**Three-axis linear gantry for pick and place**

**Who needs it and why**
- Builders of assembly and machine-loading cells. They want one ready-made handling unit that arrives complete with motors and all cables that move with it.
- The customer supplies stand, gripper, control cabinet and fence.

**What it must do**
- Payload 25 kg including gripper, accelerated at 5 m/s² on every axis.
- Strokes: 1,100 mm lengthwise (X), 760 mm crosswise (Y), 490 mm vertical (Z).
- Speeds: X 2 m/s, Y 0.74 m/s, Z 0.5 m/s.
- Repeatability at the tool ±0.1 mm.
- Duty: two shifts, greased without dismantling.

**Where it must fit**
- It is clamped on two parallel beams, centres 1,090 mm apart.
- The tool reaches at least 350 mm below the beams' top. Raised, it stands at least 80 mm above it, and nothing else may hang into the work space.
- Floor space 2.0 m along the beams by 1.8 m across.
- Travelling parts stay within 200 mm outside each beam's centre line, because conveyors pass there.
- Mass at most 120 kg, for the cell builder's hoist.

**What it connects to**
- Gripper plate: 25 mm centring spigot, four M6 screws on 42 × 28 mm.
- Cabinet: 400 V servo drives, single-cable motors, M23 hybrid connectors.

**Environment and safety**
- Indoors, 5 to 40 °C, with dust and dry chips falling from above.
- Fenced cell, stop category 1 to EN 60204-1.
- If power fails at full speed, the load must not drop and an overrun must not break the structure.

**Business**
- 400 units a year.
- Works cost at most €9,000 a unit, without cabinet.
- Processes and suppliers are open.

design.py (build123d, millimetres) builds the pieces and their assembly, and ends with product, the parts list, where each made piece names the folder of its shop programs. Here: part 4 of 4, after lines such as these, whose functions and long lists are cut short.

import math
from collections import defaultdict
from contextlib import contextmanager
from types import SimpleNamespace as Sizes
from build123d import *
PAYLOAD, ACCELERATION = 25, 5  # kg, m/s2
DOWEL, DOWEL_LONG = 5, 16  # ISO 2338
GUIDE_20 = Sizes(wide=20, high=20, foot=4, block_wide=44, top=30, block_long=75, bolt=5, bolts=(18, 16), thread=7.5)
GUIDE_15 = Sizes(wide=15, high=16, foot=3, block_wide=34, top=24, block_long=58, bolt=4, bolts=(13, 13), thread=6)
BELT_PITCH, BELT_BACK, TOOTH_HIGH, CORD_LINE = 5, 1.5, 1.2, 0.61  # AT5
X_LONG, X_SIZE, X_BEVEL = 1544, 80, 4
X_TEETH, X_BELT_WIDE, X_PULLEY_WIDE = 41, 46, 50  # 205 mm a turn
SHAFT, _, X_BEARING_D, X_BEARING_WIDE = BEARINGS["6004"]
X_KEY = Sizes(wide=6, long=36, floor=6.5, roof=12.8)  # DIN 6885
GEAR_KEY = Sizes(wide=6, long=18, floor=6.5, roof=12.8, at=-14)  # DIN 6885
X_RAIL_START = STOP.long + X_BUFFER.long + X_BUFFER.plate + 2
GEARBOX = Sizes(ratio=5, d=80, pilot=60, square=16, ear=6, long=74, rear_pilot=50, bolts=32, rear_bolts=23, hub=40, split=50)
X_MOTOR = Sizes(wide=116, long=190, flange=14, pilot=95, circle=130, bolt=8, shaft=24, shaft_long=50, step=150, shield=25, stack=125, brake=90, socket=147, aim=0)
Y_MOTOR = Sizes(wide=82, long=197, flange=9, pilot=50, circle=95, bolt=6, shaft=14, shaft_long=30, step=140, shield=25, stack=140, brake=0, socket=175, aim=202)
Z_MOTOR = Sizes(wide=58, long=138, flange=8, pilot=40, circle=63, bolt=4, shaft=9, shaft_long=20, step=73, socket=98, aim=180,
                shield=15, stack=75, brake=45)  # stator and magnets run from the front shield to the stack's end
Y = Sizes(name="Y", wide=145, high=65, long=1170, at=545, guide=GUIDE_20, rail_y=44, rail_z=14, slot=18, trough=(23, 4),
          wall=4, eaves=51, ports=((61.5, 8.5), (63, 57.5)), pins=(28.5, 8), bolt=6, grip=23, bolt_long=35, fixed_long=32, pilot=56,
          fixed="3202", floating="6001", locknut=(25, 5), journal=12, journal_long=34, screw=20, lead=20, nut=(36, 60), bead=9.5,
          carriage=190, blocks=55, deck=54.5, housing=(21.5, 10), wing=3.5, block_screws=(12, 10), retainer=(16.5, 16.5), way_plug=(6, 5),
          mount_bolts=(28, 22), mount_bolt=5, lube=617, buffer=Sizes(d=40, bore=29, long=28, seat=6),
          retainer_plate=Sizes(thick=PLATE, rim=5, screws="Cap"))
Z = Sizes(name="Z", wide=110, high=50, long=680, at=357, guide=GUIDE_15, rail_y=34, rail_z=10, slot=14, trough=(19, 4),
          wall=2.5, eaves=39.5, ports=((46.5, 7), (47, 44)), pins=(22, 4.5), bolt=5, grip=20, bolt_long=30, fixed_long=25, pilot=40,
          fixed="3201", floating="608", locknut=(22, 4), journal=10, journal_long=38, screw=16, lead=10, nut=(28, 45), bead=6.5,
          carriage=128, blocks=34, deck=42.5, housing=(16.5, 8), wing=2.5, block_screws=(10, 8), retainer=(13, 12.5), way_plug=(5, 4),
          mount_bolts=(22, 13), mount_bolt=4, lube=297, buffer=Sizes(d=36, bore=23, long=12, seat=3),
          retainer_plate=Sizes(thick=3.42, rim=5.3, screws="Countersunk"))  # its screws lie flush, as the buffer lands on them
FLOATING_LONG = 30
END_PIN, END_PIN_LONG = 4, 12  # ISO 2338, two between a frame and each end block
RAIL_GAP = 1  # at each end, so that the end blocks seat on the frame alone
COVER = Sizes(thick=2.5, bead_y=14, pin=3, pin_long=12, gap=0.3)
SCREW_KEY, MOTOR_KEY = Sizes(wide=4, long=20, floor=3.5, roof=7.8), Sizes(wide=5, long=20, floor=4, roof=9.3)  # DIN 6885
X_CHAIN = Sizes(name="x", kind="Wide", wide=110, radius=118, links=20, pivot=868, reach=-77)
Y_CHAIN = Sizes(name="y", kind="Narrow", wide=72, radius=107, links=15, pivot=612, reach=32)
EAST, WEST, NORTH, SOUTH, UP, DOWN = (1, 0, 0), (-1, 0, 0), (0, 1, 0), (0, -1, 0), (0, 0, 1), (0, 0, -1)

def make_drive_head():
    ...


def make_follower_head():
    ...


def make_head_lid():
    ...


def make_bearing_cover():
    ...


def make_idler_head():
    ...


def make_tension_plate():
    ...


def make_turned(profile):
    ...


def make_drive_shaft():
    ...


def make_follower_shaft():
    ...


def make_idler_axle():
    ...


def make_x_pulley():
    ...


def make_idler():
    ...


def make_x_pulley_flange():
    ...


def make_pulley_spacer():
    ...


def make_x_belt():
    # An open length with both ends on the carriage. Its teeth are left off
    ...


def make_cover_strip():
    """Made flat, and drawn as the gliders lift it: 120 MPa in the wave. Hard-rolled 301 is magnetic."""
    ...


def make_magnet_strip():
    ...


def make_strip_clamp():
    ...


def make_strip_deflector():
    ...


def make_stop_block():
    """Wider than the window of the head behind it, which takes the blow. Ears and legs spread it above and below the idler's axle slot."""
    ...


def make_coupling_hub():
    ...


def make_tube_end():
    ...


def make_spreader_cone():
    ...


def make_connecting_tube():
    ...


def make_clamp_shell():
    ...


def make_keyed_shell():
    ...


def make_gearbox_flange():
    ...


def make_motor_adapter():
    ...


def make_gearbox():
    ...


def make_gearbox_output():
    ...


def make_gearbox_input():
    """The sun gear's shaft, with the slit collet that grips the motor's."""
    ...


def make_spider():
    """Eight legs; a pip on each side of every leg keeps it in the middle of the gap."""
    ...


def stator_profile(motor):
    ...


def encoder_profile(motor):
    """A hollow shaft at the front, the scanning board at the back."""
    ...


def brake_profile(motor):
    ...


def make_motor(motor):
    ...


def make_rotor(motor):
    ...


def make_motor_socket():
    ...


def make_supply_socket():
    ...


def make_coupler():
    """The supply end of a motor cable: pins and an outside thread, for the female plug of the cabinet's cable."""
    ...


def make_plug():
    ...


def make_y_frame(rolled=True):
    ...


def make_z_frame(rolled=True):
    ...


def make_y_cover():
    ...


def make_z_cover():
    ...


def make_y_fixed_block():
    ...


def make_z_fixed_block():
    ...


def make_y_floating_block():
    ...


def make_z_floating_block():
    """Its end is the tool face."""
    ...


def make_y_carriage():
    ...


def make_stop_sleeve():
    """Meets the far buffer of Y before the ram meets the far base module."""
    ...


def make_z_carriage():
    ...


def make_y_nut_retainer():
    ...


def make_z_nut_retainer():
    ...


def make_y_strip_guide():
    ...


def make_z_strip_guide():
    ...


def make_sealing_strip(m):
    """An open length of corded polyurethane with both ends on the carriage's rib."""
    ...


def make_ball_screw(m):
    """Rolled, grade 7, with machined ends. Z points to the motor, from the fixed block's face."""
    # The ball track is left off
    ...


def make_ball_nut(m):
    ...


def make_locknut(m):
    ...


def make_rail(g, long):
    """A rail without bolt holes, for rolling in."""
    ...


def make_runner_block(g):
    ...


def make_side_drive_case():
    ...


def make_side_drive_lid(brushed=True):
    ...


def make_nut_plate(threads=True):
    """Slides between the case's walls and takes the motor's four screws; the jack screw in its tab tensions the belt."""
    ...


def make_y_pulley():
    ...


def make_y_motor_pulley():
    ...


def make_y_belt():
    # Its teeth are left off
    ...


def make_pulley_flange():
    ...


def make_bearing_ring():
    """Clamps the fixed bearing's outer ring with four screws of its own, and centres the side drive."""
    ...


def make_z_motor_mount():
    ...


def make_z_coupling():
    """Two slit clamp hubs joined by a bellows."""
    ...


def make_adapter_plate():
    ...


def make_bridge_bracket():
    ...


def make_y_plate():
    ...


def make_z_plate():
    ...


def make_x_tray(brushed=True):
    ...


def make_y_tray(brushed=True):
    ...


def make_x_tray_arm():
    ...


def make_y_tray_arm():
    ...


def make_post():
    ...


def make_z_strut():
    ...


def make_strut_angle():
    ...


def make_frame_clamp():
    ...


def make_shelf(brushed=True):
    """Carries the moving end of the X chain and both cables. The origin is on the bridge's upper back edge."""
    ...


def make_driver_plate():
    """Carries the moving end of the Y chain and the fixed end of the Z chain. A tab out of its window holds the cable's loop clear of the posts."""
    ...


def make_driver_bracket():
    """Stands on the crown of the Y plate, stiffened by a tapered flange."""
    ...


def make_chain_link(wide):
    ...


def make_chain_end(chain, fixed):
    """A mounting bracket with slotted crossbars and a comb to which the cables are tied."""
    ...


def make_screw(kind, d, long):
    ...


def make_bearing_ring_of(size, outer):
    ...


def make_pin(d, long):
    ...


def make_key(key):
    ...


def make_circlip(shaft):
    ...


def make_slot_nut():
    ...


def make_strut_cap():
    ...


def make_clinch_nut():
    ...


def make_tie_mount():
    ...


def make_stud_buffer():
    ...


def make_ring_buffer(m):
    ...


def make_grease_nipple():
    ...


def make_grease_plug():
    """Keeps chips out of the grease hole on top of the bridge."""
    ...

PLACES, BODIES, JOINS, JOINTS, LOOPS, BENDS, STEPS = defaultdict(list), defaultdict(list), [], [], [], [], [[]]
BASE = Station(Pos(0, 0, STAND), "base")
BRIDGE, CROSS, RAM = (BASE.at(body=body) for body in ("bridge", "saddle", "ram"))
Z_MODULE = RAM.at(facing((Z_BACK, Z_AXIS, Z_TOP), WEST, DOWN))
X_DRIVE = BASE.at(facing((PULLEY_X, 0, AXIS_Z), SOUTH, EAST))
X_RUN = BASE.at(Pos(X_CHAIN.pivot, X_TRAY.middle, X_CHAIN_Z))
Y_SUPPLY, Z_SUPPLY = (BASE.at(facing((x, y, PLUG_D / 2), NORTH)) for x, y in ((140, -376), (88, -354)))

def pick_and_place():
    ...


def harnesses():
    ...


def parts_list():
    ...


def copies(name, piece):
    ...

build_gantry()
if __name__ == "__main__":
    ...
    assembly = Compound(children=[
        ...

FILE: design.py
        *copies("Stop block", make_stop_block()),  # Stop block
        *copies("Drive head", make_drive_head()),  # Drive head
        *copies("Pulley spacer", make_pulley_spacer()),  # Pulley spacer
        *copies("X pulley", make_x_pulley()),  # X pulley
        *copies("X pulley flange", make_x_pulley_flange()),  # X pulley flange
        *copies("Drive shaft", make_drive_shaft()),  # Drive shaft
        *copies("Gearbox flange", make_gearbox_flange()),  # Gearbox flange
        *copies("Idler head", make_idler_head()),  # Idler head
        *copies("Idler axle", make_idler_axle()),  # Idler axle
        *copies("Idler", make_idler()),  # Idler
        *copies("Tension plate", make_tension_plate()),  # Tension plate
        *copies("Head lid", make_head_lid()),  # Head lid
        *copies("Cover strip", make_cover_strip()),  # Cover strip
        *copies("Strip deflector", make_strip_deflector()),  # Strip deflector
        *copies("Strip clamp", make_strip_clamp()),  # Strip clamp
        *copies("Follower head", make_follower_head()),  # Follower head
        *copies("Follower shaft", make_follower_shaft()),  # Follower shaft
        *copies("Bearing cover", make_bearing_cover()),  # Bearing cover
        *copies("Connecting tube", make_connecting_tube()),  # Connecting tube
        *copies("Tube end", make_tube_end()),  # Tube end
        *copies("Spreader cone", make_spreader_cone()),  # Spreader cone
        *copies("Coupling hub", make_coupling_hub()),  # Coupling hub
        *copies("Clamp shell", make_clamp_shell()),  # Clamp shell
        *copies("Keyed shell", make_keyed_shell()),  # Keyed shell
        *copies("Motor adapter", make_motor_adapter()),  # Motor adapter
        *copies("X tray arm", make_x_tray_arm()),  # X tray arm
        *copies("Strut angle", make_strut_angle()),  # Strut angle
        *copies("X tray", make_x_tray()),  # X tray
        *copies("Adapter plate", make_adapter_plate()),  # Adapter plate
        *copies("Bridge bracket", make_bridge_bracket()),  # Bridge bracket
        *copies("Y frame", make_y_frame()),  # Y frame
        *copies("Y carriage", make_y_carriage()),  # Y carriage
        *copies("Stop sleeve", make_stop_sleeve()),  # Stop sleeve
        *copies("Y nut retainer", make_y_nut_retainer()),  # Y nut retainer
        *copies("Y cover", make_y_cover()),  # Y cover
        *copies("Y fixed block", make_y_fixed_block()),  # Y fixed block
        *copies("Y strip guide", make_y_strip_guide()),  # Y strip guide
        *copies("Y floating block", make_y_floating_block()),  # Y floating block
        *copies("Bearing ring", make_bearing_ring()),  # Bearing ring
        *copies("Side drive case", make_side_drive_case()),  # Side drive case
        *copies("Y pulley", make_y_pulley()),  # Y pulley
        *copies("Y motor pulley", make_y_motor_pulley()),  # Y motor pulley
        *copies("Nut plate", make_nut_plate()),  # Nut plate
        *copies("Pulley flange", make_pulley_flange()),  # Pulley flange
        *copies("Side drive lid", make_side_drive_lid()),  # Side drive lid
        *copies("Post", make_post()),  # Post
        *copies("Y tray arm", make_y_tray_arm()),  # Y tray arm
        *copies("Frame clamp", make_frame_clamp()),  # Frame clamp
        *copies("Y tray", make_y_tray()),  # Y tray
        *copies("Y plate", make_y_plate()),  # Y plate
        *copies("Z frame", make_z_frame()),  # Z frame
        *copies("Z carriage", make_z_carriage()),  # Z carriage
        *copies("Z nut retainer", make_z_nut_retainer()),  # Z nut retainer
        *copies("Z cover", make_z_cover()),  # Z cover
        *copies("Z fixed block", make_z_fixed_block()),  # Z fixed block
        *copies("Z strip guide", make_z_strip_guide()),  # Z strip guide
        *copies("Z floating block", make_z_floating_block()),  # Z floating block
        *copies("Z motor mount", make_z_motor_mount()),  # Z motor mount
        *copies("Z plate", make_z_plate()),  # Z plate
        *copies("Z strut", make_z_strut()),  # Z strut
        *copies("Shelf", make_shelf()),  # Shelf
        *copies("Driver bracket", make_driver_bracket()),  # Driver bracket
        *copies("Driver plate", make_driver_plate()),  # Driver plate
        *copies("X rail", make_rail(GUIDE_20, X_LONG - 2 * X_RAIL_START)),  # X rail
        *copies("Slot nut", make_slot_nut()),  # Slot nut
        *copies("Runner block 20", make_runner_block(GUIDE_20)),  # Runner block 20
        *copies("Grease nipple", make_grease_nipple()),  # Grease nipple
        *copies("Grease plug", make_grease_plug()),  # Grease plug
        *copies("Dowel", make_pin(DOWEL, DOWEL_LONG)),  # Dowel
        *copies("Stud buffer", make_stud_buffer()),  # Stud buffer
        *copies("Magnet strip", make_magnet_strip()),  # Magnet strip
        *copies("Bearing 6004 outer", make_bearing_ring_of("6004", outer=True)),  # Bearing 6004 outer
        *copies("Bearing 6004 inner", make_bearing_ring_of("6004", outer=False)),  # Bearing 6004 inner
        *copies("Key 6x36", make_key(X_KEY)),  # Key 6x36
        *copies("Key 6x18", make_key(GEAR_KEY)),  # Key 6x18
        *copies("Circlip", make_circlip(SHAFT)),  # Circlip
        *copies("Circlip 12", make_circlip(12)),  # Circlip 12
        *copies("Circlip 8", make_circlip(8)),  # Circlip 8
        *copies("X belt", make_x_belt()),  # X belt
        *copies("Spider", make_spider()),  # Spider
        *copies("Gearbox", make_gearbox()),  # Gearbox
        *copies("Gearbox output", make_gearbox_output()),  # Gearbox output
        *copies("Gearbox input", make_gearbox_input()),  # Gearbox input
        *copies("X motor", make_motor(X_MOTOR)),  # X motor
        *copies("X rotor", make_rotor(X_MOTOR)),  # X rotor
        *copies("X stator", make_turned(stator_profile(X_MOTOR))),  # X stator
        *copies("X encoder", make_turned(encoder_profile(X_MOTOR))),  # X encoder
        *copies("X brake", make_turned(brake_profile(X_MOTOR))),  # X brake
        *copies("Motor socket", make_motor_socket()),  # Motor socket
        *copies("Supply socket", make_supply_socket()),  # Supply socket
        *copies("Strut cap", make_strut_cap()),  # Strut cap
        *copies("Wide chain fixed end", make_chain_end(X_CHAIN, fixed=True)),  # Wide chain fixed end
        *copies("Y rail", make_rail(Y.guide, Y.long - 2 * RAIL_GAP)),  # Y rail
        *copies("Y ball nut", make_ball_nut(Y)),  # Y ball nut
        *copies("Y ball screw", make_ball_screw(Y)),  # Y ball screw
        *copies("Cover pin", make_pin(COVER.pin, COVER.pin_long)),  # Cover pin
        *copies("End pin", make_pin(END_PIN, END_PIN_LONG)),  # End pin
        *copies("Y ring buffer", make_ring_buffer(Y)),  # Y ring buffer
        *copies("Z ring buffer", make_ring_buffer(Z)),  # Z ring buffer
        *copies("Bearing 6001 outer", make_bearing_ring_of("6001", outer=True)),  # Bearing 6001 outer
        *copies("Bearing 6001 inner", make_bearing_ring_of("6001", outer=False)),  # Bearing 6001 inner
        *copies("Bearing 3202 outer", make_bearing_ring_of("3202", outer=True)),  # Bearing 3202 outer
        *copies("Bearing 3202 inner", make_bearing_ring_of("3202", outer=False)),  # Bearing 3202 inner
        *copies("Y locknut", make_locknut(Y)),  # Y locknut
        *copies("Y sealing strip", make_sealing_strip(Y)),  # Y sealing strip
        *copies("Y motor", make_motor(Y_MOTOR)),  # Y motor
        *copies("Y rotor", make_rotor(Y_MOTOR)),  # Y rotor
        *copies("Y stator", make_turned(stator_profile(Y_MOTOR))),  # Y stator
        *copies("Y encoder", make_turned(encoder_profile(Y_MOTOR))),  # Y encoder
        *copies("Key 4x20", make_key(SCREW_KEY)),  # Key 4x20
        *copies("Key 5x20", make_key(MOTOR_KEY)),  # Key 5x20
        *copies("Y belt", make_y_belt()),  # Y belt
        *copies("Narrow chain fixed end", make_chain_end(Y_CHAIN, fixed=True)),  # Narrow chain fixed end
        *copies("Z rail", make_rail(Z.guide, Z.long - 2 * RAIL_GAP)),  # Z rail
        *copies("Z ball nut", make_ball_nut(Z)),  # Z ball nut
        *copies("Z ball screw", make_ball_screw(Z)),  # Z ball screw
        *copies("Runner block 15", make_runner_block(GUIDE_15)),  # Runner block 15
        *copies("Bearing 608 outer", make_bearing_ring_of("608", outer=True)),  # Bearing 608 outer
        *copies("Bearing 608 inner", make_bearing_ring_of("608", outer=False)),  # Bearing 608 inner
        *copies("Bearing 3201 outer", make_bearing_ring_of("3201", outer=True)),  # Bearing 3201 outer
        *copies("Bearing 3201 inner", make_bearing_ring_of("3201", outer=False)),  # Bearing 3201 inner
        *copies("Z locknut", make_locknut(Z)),  # Z locknut
        *copies("Z sealing strip", make_sealing_strip(Z)),  # Z sealing strip
        *copies("Z coupling", make_z_coupling()),  # Z coupling
        *copies("Z motor", make_motor(Z_MOTOR)),  # Z motor
        *copies("Z rotor", make_rotor(Z_MOTOR)),  # Z rotor
        *copies("Z stator", make_turned(stator_profile(Z_MOTOR))),  # Z stator
        *copies("Z encoder", make_turned(encoder_profile(Z_MOTOR))),  # Z encoder
        *copies("Z brake", make_turned(brake_profile(Z_MOTOR))),  # Z brake
        *copies("Clinch nut", make_clinch_nut()),  # Clinch nut
        *copies("Wide chain moving end", make_chain_end(X_CHAIN, fixed=False)),  # Wide chain moving end
        *copies("Wide chain link", make_chain_link(X_CHAIN.wide)),  # Wide chain link
        *copies("Narrow chain moving end", make_chain_end(Y_CHAIN, fixed=False)),  # Narrow chain moving end
        *copies("Narrow chain link", make_chain_link(Y_CHAIN.wide)),  # Narrow chain link
        *copies("Plug", make_plug()),  # Plug
        *copies("Y coupler", make_coupler()),  # Y coupler
        *copies("Z coupler", make_coupler()),  # Z coupler
        *copies("Tie mount", make_tie_mount()),  # Tie mount
        *copies("Button screw M3x6", make_screw("Button", 3, 6)),  # Button screw M3x6
        *copies("Button screw M4x8", make_screw("Button", 4, 8)),  # Button screw M4x8
        *copies("Button screw M4x10", make_screw("Button", 4, 10)),  # Button screw M4x10
        *copies("Button screw M5x10", make_screw("Button", 5, 10)),  # Button screw M5x10
        *copies("Button screw M6x12", make_screw("Button", 6, 12)),  # Button screw M6x12
        *copies("Cap screw M4x10", make_screw("Cap", 4, 10)),  # Cap screw M4x10
        *copies("Cap screw M4x12", make_screw("Cap", 4, 12)),  # Cap screw M4x12
        *copies("Cap screw M4x16", make_screw("Cap", 4, 16)),  # Cap screw M4x16
        *copies("Cap screw M4x25", make_screw("Cap", 4, 25)),  # Cap screw M4x25
        *copies("Cap screw M4x30", make_screw("Cap", 4, 30)),  # Cap screw M4x30
        *copies("Cap screw M5x12", make_screw("Cap", 5, 12)),  # Cap screw M5x12
        *copies("Cap screw M5x20", make_screw("Cap", 5, 20)),  # Cap screw M5x20
        *copies("Cap screw M5x25", make_screw("Cap", 5, 25)),  # Cap screw M5x25
        *copies("Cap screw M5x30", make_screw("Cap", 5, 30)),  # Cap screw M5x30
        *copies("Cap screw M5x35", make_screw("Cap", 5, 35)),  # Cap screw M5x35
        *copies("Cap screw M6x16", make_screw("Cap", 6, 16)),  # Cap screw M6x16
        *copies("Cap screw M6x20", make_screw("Cap", 6, 20)),  # Cap screw M6x20
        *copies("Cap screw M6x30", make_screw("Cap", 6, 30)),  # Cap screw M6x30
        *copies("Cap screw M6x35", make_screw("Cap", 6, 35)),  # Cap screw M6x35
        *copies("Cap screw M6x60", make_screw("Cap", 6, 60)),  # Cap screw M6x60
        *copies("Cap screw M6x100", make_screw("Cap", 6, 100)),  # Cap screw M6x100
        *copies("Cap screw M6x110", make_screw("Cap", 6, 110)),  # Cap screw M6x110
        *copies("Cap screw M8x30", make_screw("Cap", 8, 30)),  # Cap screw M8x30
        *copies("Cap screw M8x70", make_screw("Cap", 8, 70)),  # Cap screw M8x70
        *copies("Countersunk screw M3x8", make_screw("Countersunk", 3, 8)),  # Countersunk screw M3x8
        *copies("Countersunk screw M4x10", make_screw("Countersunk", 4, 10)),  # Countersunk screw M4x10
        *copies("Countersunk screw M5x16", make_screw("Countersunk", 5, 16)),  # Countersunk screw M5x16
        *copies("Set screw M3x3", make_screw("Set", 3, 3)),  # Set screw M3x3
        *copies("Set screw M4x8", make_screw("Set", 4, 8)),  # Set screw M4x8
        *copies("Set screw M5x4", make_screw("Set", 5, 4)),  # Set screw M5x4
        *copies("Set screw M5x8", make_screw("Set", 5, 8)),  # Set screw M5x8
        *copies("Set screw M6x5", make_screw("Set", 6, 5)),  # Set screw M6x5
    ])

    X_TURN = 360 / (X_TEETH * BELT_PITCH)  # degrees of a pulley for each mm of X
    product = {
        "name": "Three-axis linear gantry",
        "yearly": 400,
        "pieces": parts_list(),
        "bodies": dict(BODIES),
        "joins": JOINS,  # every screw and locknut also goes on with medium-strength threadlocker, which isn't listed
        "joints": JOINTS,
        "loops": LOOPS,
        "couples": [
            {"follows": "x shaft", "drive": "x", "ratio": -X_TURN, "between": ["X pulley-1", "Belt clamp-1"], "belt": "X belt-1"},
            {"follows": "near idler", "drive": "x", "ratio": -X_TURN, "between": ["Idler-1", "Belt clamp-2"], "belt": "X belt-1"},
            {"follows": "far idler", "drive": "x", "ratio": -X_TURN, "between": ["Idler-2", "Belt clamp-4"], "belt": "X belt-2"},
            {"follows": "x rotor", "drive": "x shaft", "ratio": GEARBOX.ratio, "between": ["Gearbox input-1", "Gearbox output-1"], "unit": True},
            {"follows": "y screw", "drive": "y", "ratio": 360 / Y.lead, "between": ["Y ball screw-1", "Y ball nut-1"], "unit": True},
            {"follows": "y rotor", "drive": "y screw", "between": ["Y motor pulley-1", "Y pulley-1"], "belt": "Y belt-1"},
            {"follows": "z screw", "drive": "z", "ratio": 360 / Z.lead, "between": ["Z ball screw-1", "Z ball nut-1"], "unit": True}],
        "bends": BENDS,
        # Rated thrust is the motor's torque through the gearing at 85 to 95% efficiency. The peaks are limits set in the drives.
        "drives": [
            {"joint": "x", "by": ["X motor-1", "X rotor-1"], "rated": 870, "peak": 980, "speed": 2000, "brake": True},  # 32 N m at the pulleys
            {"joint": "y", "by": ["Y motor-1", "Y rotor-1"], "rated": 750, "peak": 2000, "speed": 740},  # 80% of the screw's whirling speed
            {"joint": "z", "by": ["Z motor-1", "Z rotor-1"], "rated": 715, "peak": 1500, "speed": 500, "brake": True}],  # 3000 rpm, half of the whirling speed
        "tools": [{"on": "Z floating block-1", "at": Z_MODULE.point(Z.long + FLOATING_LONG, 0, Z.high / 2), "payload_kg": PAYLOAD}],
        "carries": [{"on": ["Z floating block-1"], "newtons": round(9.81 * PAYLOAD)}],
        "harnesses": harnesses(),
        "order": STEPS[0],
        "show": pick_and_place(),
        "stands": False,
        # The profiles are clamped to the customer's frame. The couplers lie loose until the cabinet's cables take them
        "mounted": ["X profile-1", "X profile-2", "Y coupler-1", "Z coupler-1"],
        "spec": {"grams": 90000, "volts": 400,
                 "loads": [{"on": "Z floating block-1", "newtons": ACCELERATION * PAYLOAD, "way": way} for way in (EAST, NORTH)]},
    }
